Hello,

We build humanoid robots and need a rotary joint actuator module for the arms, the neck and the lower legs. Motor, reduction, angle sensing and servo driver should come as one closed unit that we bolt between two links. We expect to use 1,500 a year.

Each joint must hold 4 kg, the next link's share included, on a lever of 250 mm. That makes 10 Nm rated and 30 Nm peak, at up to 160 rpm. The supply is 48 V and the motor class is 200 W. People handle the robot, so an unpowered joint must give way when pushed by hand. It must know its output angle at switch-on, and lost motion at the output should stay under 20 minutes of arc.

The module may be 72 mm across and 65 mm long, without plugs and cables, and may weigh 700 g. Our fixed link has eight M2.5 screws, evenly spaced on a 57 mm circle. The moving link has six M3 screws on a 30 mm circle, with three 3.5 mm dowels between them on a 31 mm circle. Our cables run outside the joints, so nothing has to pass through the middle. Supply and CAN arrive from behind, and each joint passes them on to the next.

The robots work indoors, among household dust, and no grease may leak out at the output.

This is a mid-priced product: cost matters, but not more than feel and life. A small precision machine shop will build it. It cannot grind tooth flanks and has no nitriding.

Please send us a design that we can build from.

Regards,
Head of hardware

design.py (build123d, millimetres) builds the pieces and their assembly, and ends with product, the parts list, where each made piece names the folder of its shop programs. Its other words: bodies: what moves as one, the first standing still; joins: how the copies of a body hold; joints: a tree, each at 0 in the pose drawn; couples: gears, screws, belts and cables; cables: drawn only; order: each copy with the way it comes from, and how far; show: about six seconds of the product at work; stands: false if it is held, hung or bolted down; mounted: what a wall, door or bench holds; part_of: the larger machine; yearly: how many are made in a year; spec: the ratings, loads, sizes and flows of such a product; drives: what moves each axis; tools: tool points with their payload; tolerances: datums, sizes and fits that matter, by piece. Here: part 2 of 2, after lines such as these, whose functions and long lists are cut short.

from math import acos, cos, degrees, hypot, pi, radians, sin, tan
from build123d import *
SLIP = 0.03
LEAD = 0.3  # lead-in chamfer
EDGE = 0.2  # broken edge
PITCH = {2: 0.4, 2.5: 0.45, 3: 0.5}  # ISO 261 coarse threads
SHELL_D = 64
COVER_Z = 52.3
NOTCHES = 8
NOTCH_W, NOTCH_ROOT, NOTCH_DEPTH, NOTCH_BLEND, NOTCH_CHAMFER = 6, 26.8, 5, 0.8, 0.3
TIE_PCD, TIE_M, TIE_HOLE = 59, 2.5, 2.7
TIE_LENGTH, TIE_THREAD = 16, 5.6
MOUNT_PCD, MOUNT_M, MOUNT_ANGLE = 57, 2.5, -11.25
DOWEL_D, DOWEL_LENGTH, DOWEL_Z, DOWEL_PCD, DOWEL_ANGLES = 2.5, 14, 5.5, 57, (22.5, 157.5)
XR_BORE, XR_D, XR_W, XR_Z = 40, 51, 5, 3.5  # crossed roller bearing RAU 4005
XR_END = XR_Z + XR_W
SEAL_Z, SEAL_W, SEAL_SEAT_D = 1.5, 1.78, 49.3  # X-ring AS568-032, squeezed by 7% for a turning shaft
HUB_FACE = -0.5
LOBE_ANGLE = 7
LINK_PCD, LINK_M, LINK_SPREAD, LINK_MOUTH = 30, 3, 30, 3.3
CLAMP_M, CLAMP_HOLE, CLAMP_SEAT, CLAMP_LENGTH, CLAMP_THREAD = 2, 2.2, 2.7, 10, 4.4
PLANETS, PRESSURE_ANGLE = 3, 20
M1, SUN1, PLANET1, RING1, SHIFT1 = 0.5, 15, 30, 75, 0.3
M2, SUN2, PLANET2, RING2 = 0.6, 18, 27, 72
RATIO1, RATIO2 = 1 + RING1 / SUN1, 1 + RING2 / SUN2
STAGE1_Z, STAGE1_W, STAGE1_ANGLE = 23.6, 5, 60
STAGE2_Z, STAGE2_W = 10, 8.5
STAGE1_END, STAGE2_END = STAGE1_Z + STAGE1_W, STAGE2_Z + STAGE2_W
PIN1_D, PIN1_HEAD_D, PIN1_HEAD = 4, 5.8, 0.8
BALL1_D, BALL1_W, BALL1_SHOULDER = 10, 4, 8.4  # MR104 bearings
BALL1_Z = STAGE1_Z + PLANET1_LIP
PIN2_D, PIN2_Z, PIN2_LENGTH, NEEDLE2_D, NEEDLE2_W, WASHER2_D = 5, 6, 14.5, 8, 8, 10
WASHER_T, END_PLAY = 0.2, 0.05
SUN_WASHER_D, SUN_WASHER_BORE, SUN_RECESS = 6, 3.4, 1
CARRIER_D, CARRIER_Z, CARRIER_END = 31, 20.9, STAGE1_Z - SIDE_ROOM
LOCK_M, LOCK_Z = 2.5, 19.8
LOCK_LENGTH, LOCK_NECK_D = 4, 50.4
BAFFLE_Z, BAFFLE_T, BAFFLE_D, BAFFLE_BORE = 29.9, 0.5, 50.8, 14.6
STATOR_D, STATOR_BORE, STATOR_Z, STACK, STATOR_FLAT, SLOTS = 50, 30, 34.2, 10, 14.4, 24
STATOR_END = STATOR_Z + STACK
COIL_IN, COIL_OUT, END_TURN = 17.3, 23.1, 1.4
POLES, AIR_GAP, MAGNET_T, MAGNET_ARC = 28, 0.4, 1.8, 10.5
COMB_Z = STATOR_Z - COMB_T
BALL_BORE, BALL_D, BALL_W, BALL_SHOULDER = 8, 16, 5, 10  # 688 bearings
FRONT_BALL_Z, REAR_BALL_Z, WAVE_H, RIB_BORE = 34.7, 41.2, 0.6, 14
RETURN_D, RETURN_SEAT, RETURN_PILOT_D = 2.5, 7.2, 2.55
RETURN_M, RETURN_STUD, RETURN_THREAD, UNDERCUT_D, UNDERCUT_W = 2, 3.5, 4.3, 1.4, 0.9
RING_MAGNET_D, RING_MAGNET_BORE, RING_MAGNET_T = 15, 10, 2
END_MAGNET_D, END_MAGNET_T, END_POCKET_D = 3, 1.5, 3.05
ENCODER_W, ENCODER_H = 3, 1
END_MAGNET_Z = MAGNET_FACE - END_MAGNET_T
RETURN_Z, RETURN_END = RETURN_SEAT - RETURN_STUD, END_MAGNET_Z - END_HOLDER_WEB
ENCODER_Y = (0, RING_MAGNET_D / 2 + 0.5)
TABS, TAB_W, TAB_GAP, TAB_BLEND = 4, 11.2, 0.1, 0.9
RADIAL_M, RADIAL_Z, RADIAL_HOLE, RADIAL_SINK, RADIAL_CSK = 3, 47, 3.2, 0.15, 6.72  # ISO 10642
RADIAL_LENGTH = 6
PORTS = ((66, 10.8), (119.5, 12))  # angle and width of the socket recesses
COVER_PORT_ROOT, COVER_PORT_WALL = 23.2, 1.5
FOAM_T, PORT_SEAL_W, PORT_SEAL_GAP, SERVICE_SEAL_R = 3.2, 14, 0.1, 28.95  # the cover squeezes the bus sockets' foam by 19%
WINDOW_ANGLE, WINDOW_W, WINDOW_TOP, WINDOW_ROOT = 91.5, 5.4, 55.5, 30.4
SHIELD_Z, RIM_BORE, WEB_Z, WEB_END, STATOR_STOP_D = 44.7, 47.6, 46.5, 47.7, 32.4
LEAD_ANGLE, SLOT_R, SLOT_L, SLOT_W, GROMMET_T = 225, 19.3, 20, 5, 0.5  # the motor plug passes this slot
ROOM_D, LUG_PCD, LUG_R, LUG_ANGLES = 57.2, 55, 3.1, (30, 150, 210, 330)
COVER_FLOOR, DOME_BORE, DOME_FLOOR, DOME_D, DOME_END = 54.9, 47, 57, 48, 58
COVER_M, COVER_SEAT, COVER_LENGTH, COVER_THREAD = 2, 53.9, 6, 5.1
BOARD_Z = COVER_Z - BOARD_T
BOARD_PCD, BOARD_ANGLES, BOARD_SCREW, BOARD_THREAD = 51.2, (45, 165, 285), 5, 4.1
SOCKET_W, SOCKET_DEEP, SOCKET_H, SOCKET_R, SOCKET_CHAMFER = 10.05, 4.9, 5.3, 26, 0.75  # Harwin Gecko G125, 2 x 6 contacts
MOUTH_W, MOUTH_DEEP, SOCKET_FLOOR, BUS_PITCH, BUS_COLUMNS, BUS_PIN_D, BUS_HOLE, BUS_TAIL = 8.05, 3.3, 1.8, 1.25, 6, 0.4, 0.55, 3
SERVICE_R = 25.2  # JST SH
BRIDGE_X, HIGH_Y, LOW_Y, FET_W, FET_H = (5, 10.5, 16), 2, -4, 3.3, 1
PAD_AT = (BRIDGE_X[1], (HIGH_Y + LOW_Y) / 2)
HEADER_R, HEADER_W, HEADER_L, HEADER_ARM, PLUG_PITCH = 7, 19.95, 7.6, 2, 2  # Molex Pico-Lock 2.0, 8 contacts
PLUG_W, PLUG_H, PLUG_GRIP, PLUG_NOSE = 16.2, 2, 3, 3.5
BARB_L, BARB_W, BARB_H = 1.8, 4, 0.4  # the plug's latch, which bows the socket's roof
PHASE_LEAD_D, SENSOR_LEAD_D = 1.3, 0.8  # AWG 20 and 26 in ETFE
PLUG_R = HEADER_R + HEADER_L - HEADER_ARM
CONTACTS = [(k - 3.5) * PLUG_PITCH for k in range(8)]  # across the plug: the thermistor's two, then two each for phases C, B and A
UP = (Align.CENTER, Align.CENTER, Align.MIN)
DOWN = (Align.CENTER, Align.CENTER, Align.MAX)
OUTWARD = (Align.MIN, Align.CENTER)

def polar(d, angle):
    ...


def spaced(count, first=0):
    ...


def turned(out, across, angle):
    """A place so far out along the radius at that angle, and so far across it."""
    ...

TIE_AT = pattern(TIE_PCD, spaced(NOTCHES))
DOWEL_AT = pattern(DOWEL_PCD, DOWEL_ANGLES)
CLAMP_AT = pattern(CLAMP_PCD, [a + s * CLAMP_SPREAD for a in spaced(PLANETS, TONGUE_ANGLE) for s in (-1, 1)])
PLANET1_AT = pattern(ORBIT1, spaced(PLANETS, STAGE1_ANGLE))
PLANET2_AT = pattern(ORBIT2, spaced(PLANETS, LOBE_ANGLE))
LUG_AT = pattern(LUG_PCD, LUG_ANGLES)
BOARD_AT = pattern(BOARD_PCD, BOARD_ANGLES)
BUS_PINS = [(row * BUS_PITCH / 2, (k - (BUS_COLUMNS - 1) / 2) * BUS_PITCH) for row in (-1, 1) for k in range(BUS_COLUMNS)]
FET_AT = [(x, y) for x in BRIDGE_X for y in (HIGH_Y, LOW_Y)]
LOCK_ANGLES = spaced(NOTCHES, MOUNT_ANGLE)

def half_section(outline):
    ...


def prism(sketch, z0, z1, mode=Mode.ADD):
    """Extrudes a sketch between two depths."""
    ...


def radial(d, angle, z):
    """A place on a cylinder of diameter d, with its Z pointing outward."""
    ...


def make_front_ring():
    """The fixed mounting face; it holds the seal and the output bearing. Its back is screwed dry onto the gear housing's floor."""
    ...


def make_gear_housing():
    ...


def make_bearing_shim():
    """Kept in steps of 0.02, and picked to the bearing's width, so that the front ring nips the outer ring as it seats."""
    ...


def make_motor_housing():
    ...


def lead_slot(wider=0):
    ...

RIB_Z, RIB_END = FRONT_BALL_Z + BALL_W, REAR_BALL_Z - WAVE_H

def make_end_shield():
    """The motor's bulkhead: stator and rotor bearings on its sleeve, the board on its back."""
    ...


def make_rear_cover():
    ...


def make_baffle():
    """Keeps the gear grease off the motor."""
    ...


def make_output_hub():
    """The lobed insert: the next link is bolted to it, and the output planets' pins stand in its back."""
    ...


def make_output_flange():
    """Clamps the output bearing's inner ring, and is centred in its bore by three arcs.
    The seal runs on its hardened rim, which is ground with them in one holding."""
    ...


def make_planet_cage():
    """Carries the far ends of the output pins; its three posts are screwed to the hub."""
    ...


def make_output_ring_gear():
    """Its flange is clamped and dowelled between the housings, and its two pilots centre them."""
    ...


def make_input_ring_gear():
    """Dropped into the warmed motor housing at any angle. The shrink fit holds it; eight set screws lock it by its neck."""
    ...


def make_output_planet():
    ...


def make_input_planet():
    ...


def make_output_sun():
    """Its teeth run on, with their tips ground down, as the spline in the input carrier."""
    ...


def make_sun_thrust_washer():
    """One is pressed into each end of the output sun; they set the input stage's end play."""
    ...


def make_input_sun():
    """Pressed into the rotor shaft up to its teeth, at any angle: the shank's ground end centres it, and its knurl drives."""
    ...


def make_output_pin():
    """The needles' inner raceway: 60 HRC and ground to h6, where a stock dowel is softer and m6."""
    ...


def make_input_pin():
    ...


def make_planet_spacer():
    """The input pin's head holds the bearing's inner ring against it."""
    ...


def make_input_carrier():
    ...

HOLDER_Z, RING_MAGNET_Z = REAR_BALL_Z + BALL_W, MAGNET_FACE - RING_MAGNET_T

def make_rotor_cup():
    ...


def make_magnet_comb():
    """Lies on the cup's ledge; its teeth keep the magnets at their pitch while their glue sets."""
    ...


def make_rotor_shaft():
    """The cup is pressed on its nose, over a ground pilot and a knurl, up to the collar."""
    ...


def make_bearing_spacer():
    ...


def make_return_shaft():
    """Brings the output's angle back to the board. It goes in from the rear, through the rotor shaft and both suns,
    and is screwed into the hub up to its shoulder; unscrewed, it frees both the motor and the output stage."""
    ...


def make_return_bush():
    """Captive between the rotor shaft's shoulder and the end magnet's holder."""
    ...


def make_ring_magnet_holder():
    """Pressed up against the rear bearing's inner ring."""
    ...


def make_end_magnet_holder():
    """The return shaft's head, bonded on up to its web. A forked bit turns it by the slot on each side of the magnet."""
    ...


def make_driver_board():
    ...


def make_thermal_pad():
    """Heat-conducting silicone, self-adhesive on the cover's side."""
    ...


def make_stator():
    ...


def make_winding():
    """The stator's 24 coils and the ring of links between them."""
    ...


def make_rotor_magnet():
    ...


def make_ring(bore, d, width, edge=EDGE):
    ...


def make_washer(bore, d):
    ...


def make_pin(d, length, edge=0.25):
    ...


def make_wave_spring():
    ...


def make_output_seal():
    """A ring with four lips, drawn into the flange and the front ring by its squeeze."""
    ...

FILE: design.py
def make_grommet():
    """A U-shaped strip round the edge of the end shield's slot."""
    with BuildPart() as grommet:
        prism(lead_slot(GROMMET_T), WEB_Z - GROMMET_T, WEB_Z)
        prism(lead_slot(), WEB_Z, WEB_END)
        prism(lead_slot(GROMMET_T), WEB_END, WEB_END + GROMMET_T)
        prism(lead_slot(-GROMMET_T), WEB_Z - GROMMET_T, WEB_END + GROMMET_T, Mode.SUBTRACT)
    return grommet.part


def make_socket_seal():
    """A U of foam round a bus socket, on +X, as squeezed between board and cover."""
    with BuildPart() as seal:
        with BuildSketch():
            Circle(ROOM_D / 2)
            with Locations((COVER_PORT_ROOT - COVER_PORT_WALL, 0)):
                Rectangle(ROOM_D / 2, PORT_SEAL_W, align=OUTWARD, mode=Mode.INTERSECT)
            with Locations((SOCKET_R - SOCKET_DEEP / 2 - PORT_SEAL_GAP, 0)):
                Rectangle(ROOM_D / 2, SOCKET_W + 2 * PORT_SEAL_GAP, align=OUTWARD, mode=Mode.SUBTRACT)
        extrude(amount=COVER_FLOOR - COVER_Z)
    return seal.part


def make_block(length, width, height):
    """A chip's package."""
    with BuildPart() as block:
        Box(length, width, height, align=UP)
    return block.part


def make_cap_screw(m, length):
    """ISO 4762."""
    head, key = {2: (3.8, 1.5), 2.5: (4.5, 2)}[m]
    with BuildPart() as screw:
        revolve(half_section([(0, -length), (m, -length, 0.6 * PITCH[m]), (m, 0), (head, 0), (head, m, m / 10), (0, m)]), Axis.Z)
        with BuildSketch(Plane.XY.offset(m)):
            RegularPolygon(key / 2, 6, major_radius=False)
        extrude(amount=-0.55 * m, mode=Mode.SUBTRACT)
    return screw.part


def make_radial_screw():
    """ISO 10642."""
    with BuildPart() as screw:
        revolve(half_section([(0, -RADIAL_LENGTH), (RADIAL_M, -RADIAL_LENGTH, LEAD), (RADIAL_M, (RADIAL_M - RADIAL_CSK) / 2), (RADIAL_CSK, 0), (0, 0)]), Axis.Z)
        with BuildSketch():
            RegularPolygon(1, 6, major_radius=False)
        extrude(amount=-1.3, mode=Mode.SUBTRACT)
    return screw.part


def make_set_screw():
    """ISO 4026."""
    with BuildPart() as screw:
        revolve(half_section([(0, -LOCK_LENGTH), (LOCK_M, -LOCK_LENGTH, LEAD), (LOCK_M, 0), (0, 0)]), Axis.Z)
        with BuildSketch():
            RegularPolygon(1.3 / 2, 6, major_radius=False)
        extrude(amount=-1.5, mode=Mode.SUBTRACT)
    return screw.part


def make_bus_socket():
    """Five contacts each for 48 V and ground, two for CAN; its mouth faces the rear, and two cut corners key the plug."""
    with BuildPart() as socket:
        Box(SOCKET_DEEP, SOCKET_W, SOCKET_H, align=UP)
        chamfer(socket.edges().filter_by(Axis.Z), SOCKET_CHAMFER)
        with BuildSketch(Plane.XY.offset(SOCKET_FLOOR)) as mouth:
            Rectangle(MOUTH_DEEP, MOUTH_W)
            chamfer(mouth.vertices().group_by(Axis.X)[0], SOCKET_CHAMFER)
        extrude(amount=SOCKET_H, mode=Mode.SUBTRACT)
        with Locations([(x, y, -BUS_TAIL) for x, y in BUS_PINS]):
            Cylinder(BUS_PIN_D / 2, BUS_TAIL + SOCKET_H - 1, align=UP)
    return socket.part


def make_service_socket():
    """JST SM03B-SRSS-TB, mouth toward +X."""
    with BuildPart() as socket:
        Box(4.25, 5, 2.9, align=UP)
        with Locations((1, 0, 0.5)):
            Box(4.25, 4, 1.9, align=UP, mode=Mode.SUBTRACT)
    return socket.part


def plug_nose():
    """The section of the motor plug's nose, keyed by one cut corner."""
    with BuildSketch(Plane.YZ) as nose:
        with Locations((0, PLUG_H / 2)):
            Rectangle(PLUG_W - 1, PLUG_H - 2 * BARB_H)
        chamfer(nose.vertices()[0], 0.4)
    return nose.sketch


def make_motor_socket():
    """Its mouth faces +X, between two arms that guide the plug."""
    with BuildPart() as socket:
        with Locations((HEADER_ARM, 0)):
            Box(HEADER_L, HEADER_W, PLUG_H, align=(Align.MAX, Align.CENTER, Align.MIN))
        Box(HEADER_ARM, PLUG_W + EDGE, PLUG_H, align=(Align.MIN, Align.CENTER, Align.MIN), mode=Mode.SUBTRACT)
        extrude(plug_nose(), PLUG_NOSE, dir=(-1, 0, 0), mode=Mode.SUBTRACT)
        with Locations((-PLUG_NOSE / 2, 0, PLUG_H)):
            Box(BARB_L + 0.2, BARB_W + 0.4, PLUG_H / 2, align=DOWN, mode=Mode.SUBTRACT)
    return socket.part


def make_motor_plug():
    with BuildPart() as plug:
        Box(PLUG_GRIP, PLUG_W, PLUG_H, align=(Align.MIN, Align.CENTER, Align.MIN))
        extrude(plug_nose(), PLUG_NOSE, dir=(-1, 0, 0))
        with BuildSketch(Plane.XZ):
            with Locations(((BARB_L - PLUG_NOSE) / 2, PLUG_H - BARB_H)):
                Polygon((0, 0), (0, BARB_H), (-BARB_H, BARB_H), (-BARB_L, 0), align=None)
        extrude(amount=BARB_W / 2, both=True)
    return plug.part


# ---- The module lies on its side, with the output toward -Y
POSE = Plane((0, 0, SHELL_D / 2), x_dir=(-1, 0, 0), z_dir=(0, 1, 0)).location
FRONT, REAR = [0, -1, 0], [0, 1, 0]
WINDING_END = STATOR_END + END_TURN
THERMISTOR_H, THERMISTOR_ACROSS, LEAD_R = 0.6, -5, 18.6  # the thermistor sits on a coil, where the leads start


def at(z=0, xy=(0, 0), turn=0):
    return POSE * Location((*xy, z), (0, 0, turn))


def point(z, xy=(0, 0)):
    return list(at(z, xy).position)


def outward(angle):
    return [-cos(radians(angle)), 0, sin(radians(angle))]


def beside(z0, z1):
    """Where the thrust washers lie on both sides of a gear."""
    return (z0 - END_PLAY - WASHER_T, z1 + END_PLAY)


if __name__ == "__main__":
    output_planet, input_planet = make_output_planet(), make_input_planet()
    output_pin, input_pin = make_output_pin(), make_input_pin()
    output_needles, output_washer = make_ring(PIN2_D + SLIP, NEEDLE2_D, NEEDLE2_W), make_washer(PIN2_D + 0.1, WASHER2_D)
    planet_inner, planet_outer, planet_spacer = make_ring(PIN1_D, 6.2, BALL1_W), make_ring(6.3, BALL1_D, BALL1_W), make_planet_spacer()
    sun_washer = make_sun_thrust_washer()
    ball_inner, ball_outer = make_ring(BALL_BORE, 10.6, BALL_W), make_ring(10.7, BALL_D, BALL_W)
    rotor_magnet, mosfet, bus_socket = make_rotor_magnet(), make_block(FET_W, FET_W, FET_H), make_bus_socket()
    encoder, socket_seal = make_block(ENCODER_W, ENCODER_W, ENCODER_H), make_socket_seal()
    tie_screw, clamp_screw = make_cap_screw(TIE_M, TIE_LENGTH), make_cap_screw(CLAMP_M, CLAMP_LENGTH)
    board_screw, cover_screw = make_cap_screw(COVER_M, BOARD_SCREW), make_cap_screw(COVER_M, COVER_LENGTH)
    radial_screw, dowel, set_screw = make_radial_screw(), make_pin(DOWEL_D, DOWEL_LENGTH), make_set_screw()
    assembly = Compound(children=[
        at() * make_front_ring(),  # Front ring-1
        at() * make_gear_housing(),  # Gear housing-1
        at() * make_motor_housing(),  # Motor housing-1
        at() * make_end_shield(),  # End shield-1
        at() * make_rear_cover(),  # Rear cover-1
        at() * make_output_ring_gear(),  # Output ring gear-1
        at() * make_input_ring_gear(),  # Input ring gear-1
        at(BAFFLE_Z) * make_baffle(),  # Baffle-1
        at(XR_END) * make_bearing_shim(),  # Bearing shim-1
        at(SEAL_Z + SEAL_W / 2) * make_output_seal(),  # Output seal-1
        *[at(NOTCH_DEPTH, xy) * Rot(180, 0, 0) * tie_screw for xy in TIE_AT],  # Tie screw
        *[at(DOWEL_Z, xy) * dowel for xy in DOWEL_AT],  # Dowel
        *[POSE * radial(LOCK_NECK_D + 2 * LOCK_LENGTH, a, LOCK_Z) * set_screw for a in LOCK_ANGLES],  # Ring gear screw
        *[POSE * radial(SHELL_D - 2 * RADIAL_SINK, a, RADIAL_Z) * radial_screw for a in spaced(TABS)],  # Radial screw
        *[at(COVER_SEAT, xy) * cover_screw for xy in LUG_AT],  # Cover screw
        at(XR_Z) * make_ring(45.5, XR_D, XR_W),  # Output bearing outer ring-1
        at(XR_Z) * make_ring(XR_BORE, 45.4, XR_W),  # Output bearing inner ring-1
        at() * make_output_hub(),  # Output hub-1
        at() * make_output_flange(),  # Output flange-1
        at() * make_planet_cage(),  # Planet cage-1
        *[at(CLAMP_SEAT, xy) * Rot(180, 0, 0) * clamp_screw for xy in CLAMP_AT],  # Flange screw
        *[at(PIN2_Z, xy) * output_pin for xy in PLANET2_AT],  # Output pin
        *[at(STAGE2_Z, xy, LOBE_ANGLE) * output_planet for xy in PLANET2_AT],  # Output planet
        *[at(STAGE2_Z + (STAGE2_W - NEEDLE2_W) / 2, xy) * output_needles for xy in PLANET2_AT],  # Output needle bearing
        *[at(z, xy) * output_washer for z in beside(STAGE2_Z, STAGE2_END) for xy in PLANET2_AT],  # Output thrust washer
        at(turn=LOBE_ANGLE) * make_output_sun(),  # Output sun-1
        at(STAGE2_Z + SUN_RECESS) * Rot(180, 0, 0) * sun_washer,  # Sun thrust washer-1
        at(CARRIER_END - SUN_RECESS) * sun_washer,  # Sun thrust washer-2
        at() * make_input_carrier(),  # Input carrier-1
        *[at(CARRIER_Z, xy) * input_pin for xy in PLANET1_AT],  # Input pin
        *[at(STAGE1_Z, xy, 180 / PLANET1) * input_planet for xy in PLANET1_AT],  # Input planet
        *[at(BALL1_Z, xy) * planet_inner for xy in PLANET1_AT],  # Planet bearing inner ring
        *[at(BALL1_Z, xy) * planet_outer for xy in PLANET1_AT],  # Planet bearing outer ring
        *[at(0, xy) * planet_spacer for xy in PLANET1_AT],  # Planet spacer
        at(turn=STAGE1_ANGLE) * make_input_sun(),  # Input sun-1
        at() * make_rotor_cup(),  # Rotor cup-1
        at() * make_rotor_shaft(),  # Rotor shaft-1
        at(COMB_Z) * make_magnet_comb(),  # Magnet comb-1
        *[at(STATOR_Z, turn=a) * rotor_magnet for a in spaced(POLES)],  # Rotor magnet
        *[at(z) * ball_inner for z in (FRONT_BALL_Z, REAR_BALL_Z)],  # Rotor bearing inner ring
        *[at(z) * ball_outer for z in (FRONT_BALL_Z, REAR_BALL_Z)],  # Rotor bearing outer ring
        at() * make_bearing_spacer(),  # Bearing spacer-1
        at(RIB_END) * make_wave_spring(),  # Wave washer-1
        at(STATOR_Z) * make_stator(),  # Stator-1
        at(STATOR_Z) * make_winding(),  # Stator winding-1
        at(WINDING_END, turned(LEAD_R, THERMISTOR_ACROSS, LEAD_ANGLE), LEAD_ANGLE) * make_block(1.6, 2, THERMISTOR_H),  # Thermistor-1
        at() * make_grommet(),  # Grommet-1
        at() * make_return_shaft(),  # Return shaft-1
        at() * make_return_bush(),  # Return bush-1
        at() * make_ring_magnet_holder(),  # Ring magnet holder-1
        at(RING_MAGNET_Z) * make_ring(RING_MAGNET_BORE, RING_MAGNET_D, RING_MAGNET_T),  # Ring magnet-1
        at() * make_end_magnet_holder(),  # End magnet holder-1
        at(END_MAGNET_Z) * make_pin(END_MAGNET_D, END_MAGNET_T, EDGE),  # End magnet-1
        at(BOARD_Z) * make_driver_board(),  # Driver board-1
        *[at(COVER_Z, xy) * board_screw for xy in BOARD_AT],  # Board screw
        *[at(COVER_Z, xy) * mosfet for xy in FET_AT],  # MOSFET
        at(BOARD_Z - ENCODER_H, (0, ENCODER_Y[0])) * encoder,  # Output encoder-1
        at(BOARD_Z - ENCODER_H, (0, ENCODER_Y[1])) * encoder,  # Rotor encoder-1
        at(COVER_Z + FET_H, PAD_AT) * make_thermal_pad(),  # Thermal pad-1
        *[at(COVER_Z, turn=a) * socket_seal for a, _ in PORTS],  # Socket seal
        at(COVER_Z, polar(2 * SERVICE_SEAL_R, WINDOW_ANGLE), WINDOW_ANGLE) * make_block(FOAM_T, WINDOW_W, WINDOW_TOP - COVER_Z),  # Service seal-1
        *[at(COVER_Z, polar(2 * SOCKET_R, a), a) * bus_socket for a, _ in PORTS],  # Bus socket
        at(COVER_Z, polar(2 * SERVICE_R, WINDOW_ANGLE), WINDOW_ANGLE) * make_service_socket(),  # Service socket-1
        at(COVER_Z, turned(PLUG_R, 0, LEAD_ANGLE), LEAD_ANGLE) * make_motor_socket(),  # Motor socket-1
        at(COVER_Z, turned(PLUG_R, 0, LEAD_ANGLE), LEAD_ANGLE) * make_motor_plug(),  # Motor plug-1
    ])


def copies(name, last, first=1):
    return [f"{name}-{k}" for k in range(first, last + 1)]


def made(name, material, finish, **words):
    return {name: {"folder": name.lower().replace(" ", "_"), "material": material, "finish": finish, **words}}


def return_thread(male, z0, z1):
    return [{"male": male, "d": RETURN_M, "pitch": PITCH[RETURN_M], "from": [0, 0, z0], "to": [0, 0, z1]}]


def put(names, way=None, travel=0):
    step = {"put": [names] if isinstance(names, str) else names}
    return {**step, "from": way, "travel": travel} if way else step


def motor_lead(d, colour, z, start, contact):
    """From the winding through the grommet and the board's notch to a contact; its bow is the slack for drawing the plug."""
    bow, lean = PLUG_R + PLUG_GRIP + 4 * PHASE_LEAD_D, [0.5 * out + rear for out, rear in zip(outward(LEAD_ANGLE), REAR)]
    return {"d": d, "finish": f"{colour} plastic", "through": [
        ["frame", point(z, turned(LEAD_R, start, LEAD_ANGLE)), lean],
        ["frame", point(WEB_END + 1.5, turned(bow - 1, (start + contact) / 2, LEAD_ANGLE)), REAR],
        ["frame", point(COVER_Z + PLUG_H / 2, turned(PLUG_R + PLUG_GRIP, contact, LEAD_ANGLE)), outward(LEAD_ANGLE + 180)]]}


ALUMINIUM, ALLOY_STEEL, GEAR_STEEL = "aluminium 7075-T6", "alloy steel 42CrMo4", "case-hardening steel 16MnCr5"
DARK, BRIGHT = "#3c3c48 anodised aluminium", "#eceeff anodised aluminium"
STATOR = "frameless motor stator 5010, 24 slots, star wound, 48 V 200 W"
CROSSED_ROLLER = "crossed roller bearing RAU4005 40x51x5"
PLANET_BEARING = "ball bearing MR104ZZ 4x10x4"
EACH = range(1, PLANETS + 1)
LEVER = 250

product = {
    "name": "Robot joint actuator module 60-30",
    "yearly": 1500,
    "part_of": "humanoid robot",
    "stands": False,
    "mounted": ["Front ring-1"],
    "pieces": {
        **made("Front ring", ALUMINIUM, BRIGHT),
        **made("Gear housing", ALUMINIUM, DARK),
        **made("Motor housing", ALUMINIUM, DARK),
        **made("End shield", ALUMINIUM, DARK),
        **made("Rear cover", ALUMINIUM, DARK),
        **made("Output ring gear", ALLOY_STEEL, "blackened steel"),
        **made("Input ring gear", ALLOY_STEEL, "steel"),
        **made("Baffle", "stainless steel 304", "stainless steel"),
        **made("Bearing shim", "spring steel", "steel"),
        **made("Output hub", ALUMINIUM, BRIGHT, threads=return_thread(False, RETURN_SEAT, RETURN_SEAT - RETURN_THREAD)),
        **made("Output flange", ALLOY_STEEL, "#eceeff nickel"),
        **made("Planet cage", ALUMINIUM, "aluminium"),
        **made("Output pin", "bearing steel 100Cr6", "steel"),
        **made("Output planet", GEAR_STEEL, "steel"),
        **made("Output sun", GEAR_STEEL, "steel"),
        **made("Sun thrust washer", "acetal (POM)", "white plastic"),
        **made("Input carrier", ALLOY_STEEL, "steel"),
        **made("Input pin", "bearing steel 100Cr6", "steel"),
        **made("Input planet", GEAR_STEEL, "steel"),
        **made("Planet spacer", "stainless steel 303", "stainless steel"),
        **made("Input sun", GEAR_STEEL, "steel"),
        **made("Rotor cup", "free-cutting steel 11SMnPb30", "blackened steel"),
        **made("Magnet comb", "PA6-GF30", "black plastic"),
        **made("Rotor shaft", ALLOY_STEEL, "steel"),
        **made("Bearing spacer", "stainless steel 303", "stainless steel"),
        **made("Return shaft", "stainless steel 303", "stainless steel", threads=return_thread(True, RETURN_Z, RETURN_SEAT - UNDERCUT_W)),
        **made("Return bush", "acetal (POM)", "white plastic"),
        **made("Ring magnet holder", "brass C360", "brass"),
        **made("End magnet holder", "brass C360", "brass"),
        **made("Driver board", "FR4", "black plastic"),
        **made("Thermal pad", "silicone", "light blue rubber"),
        "Output seal": {"bought": "X-ring seal AS568-032 47.35x1.78, NBR 70", "material": "rubber NBR", "finish": "black rubber", "grams": 0.5},
        # Every screw goes in with medium threadlocker, the return shaft with a weak one.
        "Tie screw": {"bought": f"ISO4762 M{TIE_M}x{TIE_LENGTH}", "finish": "stainless steel"},
        "Flange screw": {"bought": f"ISO4762 M{CLAMP_M}x{CLAMP_LENGTH}", "finish": "blackened steel"},
        "Cover screw": {"bought": f"ISO4762 M{COVER_M}x{COVER_LENGTH}", "finish": "blackened steel"},
        "Board screw": {"bought": f"ISO4762 M{COVER_M}x{BOARD_SCREW}"},
        "Radial screw": {"bought": f"ISO10642 M{RADIAL_M}x{RADIAL_LENGTH}", "finish": "blackened steel"},
        "Dowel": {"bought": f"ISO2338 {DOWEL_D}x{DOWEL_LENGTH}"},
        "Ring gear screw": {"bought": f"ISO4026 M{LOCK_M}x{LOCK_LENGTH}", "finish": "blackened steel"},
        "Output bearing outer ring": {"bought": CROSSED_ROLLER, "material": "bearing steel 100Cr6", "finish": "steel", "grams": 14},
        "Output bearing inner ring": {"bought": CROSSED_ROLLER, "material": "bearing steel 100Cr6", "finish": "steel", "grams": 13},
        "Rotor bearing outer ring": {"bought": "BEARING 688"},
        "Rotor bearing inner ring": {"bought": "BEARING 688"},
        "Output needle bearing": {"bought": "needle roller bearing K5x8x8", "material": "bearing steel 100Cr6", "finish": "steel", "grams": 0.7},
        "Planet bearing outer ring": {"bought": PLANET_BEARING, "material": "bearing steel 100Cr6", "finish": "steel", "grams": 0.9},
        "Planet bearing inner ring": {"bought": PLANET_BEARING, "material": "bearing steel 100Cr6", "finish": "steel", "grams": 0.45},
        "Output thrust washer": {"bought": "hardened shim washer DIN 988 5x10x0.2", "material": "spring steel", "finish": "steel", "grams": 0.09},
        "Wave washer": {"bought": "wave spring washer 12.5x15.7, free height 1.5, 20 N at 0.6", "material": "spring steel", "finish": "steel", "grams": 0.1},
        "Stator": {"bought": STATOR, "material": "steel", "finish": "steel", "grams": 53},
        "Stator winding": {"bought": STATOR, "material": "copper", "finish": "copper", "grams": 30},
        "Rotor magnet": {"bought": "NdFeB N45SH arc magnet R27.2 x R25.4 x 10", "material": "steel", "finish": "nickel", "grams": 0.65},
        "Thermistor": {"bought": "NTC thermistor 10k, leaded", "finish": "black plastic", "grams": 0.01},
        "Grommet": {"bought": "silicone grommet strip for a 1.2 mm edge, 46 long", "material": "silicone", "finish": "black rubber", "grams": 0.09},
        "Ring magnet": {"bought": "NdFeB ring magnet 15x10x2, 14 poles on its face", "material": "steel", "finish": "nickel", "grams": 1.4},
        "End magnet": {"bought": "NdFeB disc magnet 3x1.5, magnetised across its diameter", "material": "steel", "finish": "nickel", "grams": 0.08},
        "MOSFET": {"bought": "MOSFET CSD19537Q3 100 V 50 A", "finish": "black plastic", "grams": 0.03},
        "Output encoder": {"bought": "magnetic angle sensor MA732, on axis", "finish": "black plastic", "grams": 0.02},
        "Rotor encoder": {"bought": "magnetic angle sensor MA732, off axis", "finish": "black plastic", "grams": 0.02},
        "Bus socket": {"bought": "board socket Harwin G125-MV11205L0P, 12 contacts, 2 A each", "finish": "#34343c plastic", "grams": 0.4},
        "Service socket": {"bought": "board socket JST SM03B-SRSS-TB", "finish": "black plastic", "grams": 0.07},
        "Socket seal": {"bought": f"closed-cell silicone foam {FOAM_T} thick, self-adhesive, die-cut to the modelled outline", "material": "silicone", "finish": "black rubber", "grams": 0.04},
        "Service seal": {"bought": f"closed-cell silicone foam {FOAM_T} thick, die-cut to 5.8x3.6", "material": "silicone", "finish": "black rubber", "grams": 0.02},
        "Motor socket": {"bought": "board socket Molex Pico-Lock 205338-0008, 8 contacts, 6.5 A each", "finish": "black plastic", "grams": 0.5},
        "Motor plug": {"bought": "crimp plug Molex Pico-Lock 205341-0008, keyed, latching, 6.5 A a contact", "finish": "black plastic", "grams": 0.4},
    },
    "bodies": {
        "frame": ["Front ring-1"],
        "output": ["Output hub-1", "Output flange-1", "Planet cage-1", "Output bearing inner ring-1", *copies("Flange screw", 6),
                   *copies("Output pin", PLANETS), *copies("Output thrust washer", 6), "Return shaft-1", "End magnet holder-1", "End magnet-1"],
        "carrier": ["Input carrier-1", "Output sun-1", *copies("Input pin", PLANETS), *copies("Planet spacer", PLANETS),
                    *copies("Planet bearing inner ring", PLANETS), *copies("Sun thrust washer", 2)],
        "rotor": ["Rotor cup-1", "Rotor shaft-1", "Input sun-1", *copies("Rotor magnet", POLES), *copies("Rotor bearing inner ring", 2),
                  "Magnet comb-1", "Bearing spacer-1", "Return bush-1", "Ring magnet holder-1", "Ring magnet-1"],
        **{f"output planet {k}": [f"Output planet-{k}", f"Output needle bearing-{k}"] for k in EACH},
        **{f"input planet {k}": [f"Input planet-{k}", f"Planet bearing outer ring-{k}"] for k in EACH},
    },
    "joins": [
        ["Input ring gear-1", "Motor housing-1", "press"],
        *[[pin, "Gear housing-1", "press"] for pin in copies("Dowel", 2)],
        ["Output seal-1", "Front ring-1", "press"],
        *[[pin, seat, "press"] for pin in copies("Output pin", PLANETS) for seat in ("Output hub-1", "Planet cage-1")],
        ["End magnet holder-1", "Return shaft-1", "glue"],
        ["End magnet-1", "End magnet holder-1", "glue"],
        ["Output sun-1", "Input carrier-1", "press"],
        *[[washer, "Output sun-1", "press"] for washer in copies("Sun thrust washer", 2)],
        *[[pin, "Input carrier-1", "press"] for pin in copies("Input pin", PLANETS)],
        *[[f"Planet bearing outer ring-{k}", f"Input planet-{k}", "press"] for k in EACH],
        ["Rotor cup-1", "Rotor shaft-1", "press"],
        ["Input sun-1", "Rotor shaft-1", "press"],
        ["Return bush-1", "Rotor shaft-1", "press"],
        *[[part, "Rotor cup-1", "glue"] for part in ("Magnet comb-1", *copies("Rotor magnet", POLES))],
        *[[ring, "Rotor shaft-1", "press"] for ring in copies("Rotor bearing inner ring", 2)],
        ["Rotor bearing outer ring-1", "End shield-1", "press"],
        ["Ring magnet holder-1", "Rotor shaft-1", "press"],
        ["Ring magnet-1", "Ring magnet holder-1", "glue"],
        ["Stator-1", "End shield-1", "glue"],
        ["Thermistor-1", "Stator winding-1", "glue"],
        *[[part, "Driver board-1", "solder"] for part in (*copies("MOSFET", 6), *copies("Bus socket", 2), "Service socket-1", "Motor socket-1")],
        *[[chip, "Driver board-1", "solder"] for chip in ("Output encoder-1", "Rotor encoder-1")],
        ["Motor plug-1", "Motor socket-1", "snap"],
        ["Thermal pad-1", "Rear cover-1", "glue"],  # it clings by its tacky face
        *[[seal, "Rear cover-1", "glue"] for seal in copies("Socket seal", 2)],
        ["Service seal-1", "Rear cover-1", "glue"],  # a dab of silicone on the window's roof; tweezers pull it out to reach the service socket
    ],
    "joints": [
        {"name": "output", "type": "hinge", "on": "frame", "moves": "output", "at": point(XR_Z + XR_W / 2), "axis": REAR},
        # The input carrier has no bearing: it floats on its planets' and its sun's teeth, between two thrust washers
        {"name": "carrier", "type": "hinge", "on": "frame", "moves": "carrier", "at": point(CARRIER_Z), "axis": REAR},
        {"name": "rotor", "type": "hinge", "on": "frame", "moves": "rotor", "at": point(RIB_Z), "axis": REAR},
        *[{"name": f"output planet {k}", "type": "hinge", "on": "output", "moves": f"output planet {k}",
           "at": point(STAGE2_Z + STAGE2_W / 2, xy), "axis": REAR} for k, xy in zip(EACH, PLANET2_AT)],
        *[{"name": f"input planet {k}", "type": "hinge", "on": "carrier", "moves": f"input planet {k}",
           "at": point(STAGE1_Z + STAGE1_W / 2, xy), "axis": REAR} for k, xy in zip(EACH, PLANET1_AT)],
    ],
    "couples": [
        *[{"follows": f"output planet {k}", "drive": "output", "ratio": -RING2 / PLANET2, "between": [f"Output planet-{k}", "Output ring gear-1"]} for k in EACH],
        {"follows": "carrier", "drive": "output", "ratio": RATIO2, "between": ["Output sun-1", "Output planet-1"]},
        *[{"follows": f"input planet {k}", "drive": "carrier", "ratio": -RING1 / PLANET1, "between": [f"Input planet-{k}", "Input ring gear-1"]} for k in EACH],
        {"follows": "rotor", "drive": "carrier", "ratio": RATIO1, "between": ["Input sun-1", "Input planet-1"]},
    ],
    # 0.1 Nm/A x 30 x 0.92, less 0.25 Nm for the seal: 10 Nm at 3.7 A rms, 30 Nm at 11 A rms. The driver allows 4 A without a break,
    # which gives 10.8 Nm for 10 W in the winding. 4,800 rpm of the rotor take 43 V and are 160 rpm of the output.
    "drives": [{"joint": "output", "by": ["Stator-1", "Rotor cup-1"], "rated": 10, "peak": 30, "speed": 960, "brake": False}],
    # The 4 kg, the next link's share included, hang 250 mm off the axis and ask 9.8 Nm; starts draw on the peak torque.
    "tools": [{"on": "Output hub-1", "at": point(HUB_FACE, (LEVER, 0)), "payload_kg": 4}],

    # Rails: 48 V from either bus socket, 4.5 A rated, 10 A at most and 12 A peak, passed on to the other socket and fused in the robot;
    #   12 V, 0.2 A, for the gate driver, and from it 3.3 V, 0.2 A, each from a step-down converter.
    # All that lies on the 48 V bears 100 V; the suppressor diode clamps a surge at 87 V at most. The link is twelve ceramic
    #   capacitors, 89 uF, which the robot precharges. The board is varnished, and its joints lie behind the recesses' walls.
    # Motor: three half bridges, by two red, two yellow and two blue leads and two contacts each, 11 A rms at peak torque.
    # Thermistor: an analogue input of the controller, by the two white leads and the same plug.
    # Encoders: two chips on the board, on its SPI bus; the rotor's filter is set to 1.5 kHz. There is no brake and no fan.
    # The robot's stop button cuts the 48 V. If braking then lifts the rail to 58 V, the controller's comparator
    #   shorts the three phases through the low MOSFETs, and the winding takes the energy.
    "cables": [
        *[motor_lead(PHASE_LEAD_D, ("blue", "yellow", "red")[k // 2], WINDING_END, c, c) for k, c in enumerate(CONTACTS[2:])],
        *[motor_lead(SENSOR_LEAD_D, "white", WINDING_END + THERMISTOR_H, THERMISTOR_ACROSS + side, c) for side, c in zip((-0.5, 0.5), CONTACTS)],
    ],
    "order": [
        put("Motor housing-1"),
        put("Baffle-1", FRONT, 20),
        put("Input ring gear-1", FRONT, 20),
        *[put(f"Ring gear screw-{k}", outward(a), 12) for k, a in enumerate(LOCK_ANGLES, 1)],
        {"group": "rotor", "steps": [
            put("Rotor shaft-1"),
            put("Return bush-1", REAR, 10),
            put("Rotor cup-1", FRONT, 20),
            put("Input sun-1", FRONT, 12),
            put("Magnet comb-1", REAR, 20),
            put(copies("Rotor magnet", POLES), REAR, 20)]},  # the cured rotor is balanced with putty on the cup's floor
        {"group": "motor", "steps": [
            put("End shield-1"),
            put("Grommet-1", REAR, 10),
            {"group": "stator", "steps": [put(["Stator-1", "Stator winding-1"]), put("Thermistor-1", REAR, 5)]},
            put("@stator", FRONT, 15),  # it comes with its plug on, which goes ahead through the grommet
            put(["Rotor bearing outer ring-1", "Rotor bearing inner ring-1"], FRONT, 10),
            put("@rotor", FRONT, 20),
            put(["Bearing spacer-1", "Wave washer-1"], REAR, 15),
            put(["Rotor bearing outer ring-2", "Rotor bearing inner ring-2"], REAR, 15),
            put("Ring magnet holder-1", REAR, 10),
            put("Ring magnet-1", REAR, 10)]},
        put("@motor", REAR, 35),
        *[put(f"Radial screw-{k}", outward(a), 10) for k, a in enumerate(spaced(TABS), 1)],
        *[{"group": f"input planet {k}", "steps": [
            put(f"Input planet-{k}"),
            put([f"Planet bearing outer ring-{k}", f"Planet bearing inner ring-{k}"], REAR, 10)]} for k in EACH],
        {"group": "input stage", "steps": [
            put("Input carrier-1"),
            put("Output sun-1", FRONT, 10),
            put("Sun thrust washer-1", FRONT, 10),
            put("Sun thrust washer-2", REAR, 10),
            put(copies("Planet spacer", PLANETS), REAR, 10),
            *[put(f"@input planet {k}", REAR, 10) for k in EACH],
            put(copies("Input pin", PLANETS), REAR, 12)]},
        put("@input stage", FRONT, 20),  # both stages and the seal go in greased
        put("Output ring gear-1", FRONT, 15),
        {"group": "gear housing", "steps": [put("Gear housing-1"), put(copies("Dowel", 2), REAR, 15)]},
        put("@gear housing", FRONT, 15),
        put("Bearing shim-1", FRONT, 15),
        {"group": "output stage", "steps": [
            put("Output hub-1"),
            put(copies("Output pin", PLANETS), REAR, 10),
            put(copies("Output thrust washer", 3), REAR, 15),
            put(copies("Output needle bearing", PLANETS), REAR, 15),
            put(copies("Output planet", PLANETS), REAR, 15),
            put(copies("Output thrust washer", 6, 4), REAR, 15),
            put("Planet cage-1", REAR, 15),
            put(["Output bearing outer ring-1", "Output bearing inner ring-1"], FRONT, 15),
            put("Output flange-1", FRONT, 10),
            put(copies("Flange screw", 6), FRONT, 15)]},
        put("@output stage", FRONT, 25),
        {"group": "front ring", "steps": [put("Front ring-1"), put("Output seal-1", REAR, 10)]},
        put("@front ring", FRONT, 15),
        put(copies("Tie screw", NOTCHES), FRONT, 25),  # tightened while the gears turn: the mesh centres the front ring in its play
        {"group": "return shaft", "steps": [put("Return shaft-1"), put("End magnet holder-1", REAR, 10), put("End magnet-1", REAR, 10)]},
        put("@return shaft", REAR, 55),
        {"group": "driver", "steps": [
            put("Driver board-1"),
            put(["Output encoder-1", "Rotor encoder-1"], FRONT, 10),
            put([*copies("MOSFET", 6), *copies("Bus socket", 2), "Service socket-1", "Motor socket-1"], REAR, 10)]},
        put("@driver", REAR, 10),
        put(copies("Board screw", 3), REAR, 10),  # then silicone fills the slits beside the board's two tongues
        put("Motor plug-1", outward(LEAD_ANGLE), PLUG_NOSE + HEADER_ARM),  # it has come up through the board's notch
        {"group": "cover", "steps": [
            put("Rear cover-1"),
            put("Thermal pad-1", FRONT, 10),
            put(copies("Socket seal", 2), FRONT, 10),
            put("Service seal-1", FRONT, 10)]},
        put("@cover", REAR, 10),
        put(copies("Cover screw", 4), REAR, 12),
    ],
    # The output pins' holes are drilled and reamed through cage and hub, screwed together; the two are match-marked and stay a pair.
    "tolerances": {"together": [["Output hub", "Planet cage"]]},
    "show": [
        {"move": {"output": 90}, "seconds": 1.5},
        {"move": {"output": -90}, "seconds": 2},
        {"move": {"output": 360}, "seconds": 3},
    ],
    "spec": {
        "grams": 600,
        "size": [SHELL_D, DOME_END - HUB_FACE, SHELL_D],
        "volts": 48,
        "watts": 200,
        "mates": [["Front ring-1", f"PCD {MOUNT_PCD}"], ["Output hub-1", f"PCD {LINK_PCD}"]],
        "loads": [{"joint": "output", "newton_metres": 30}],
    },
}
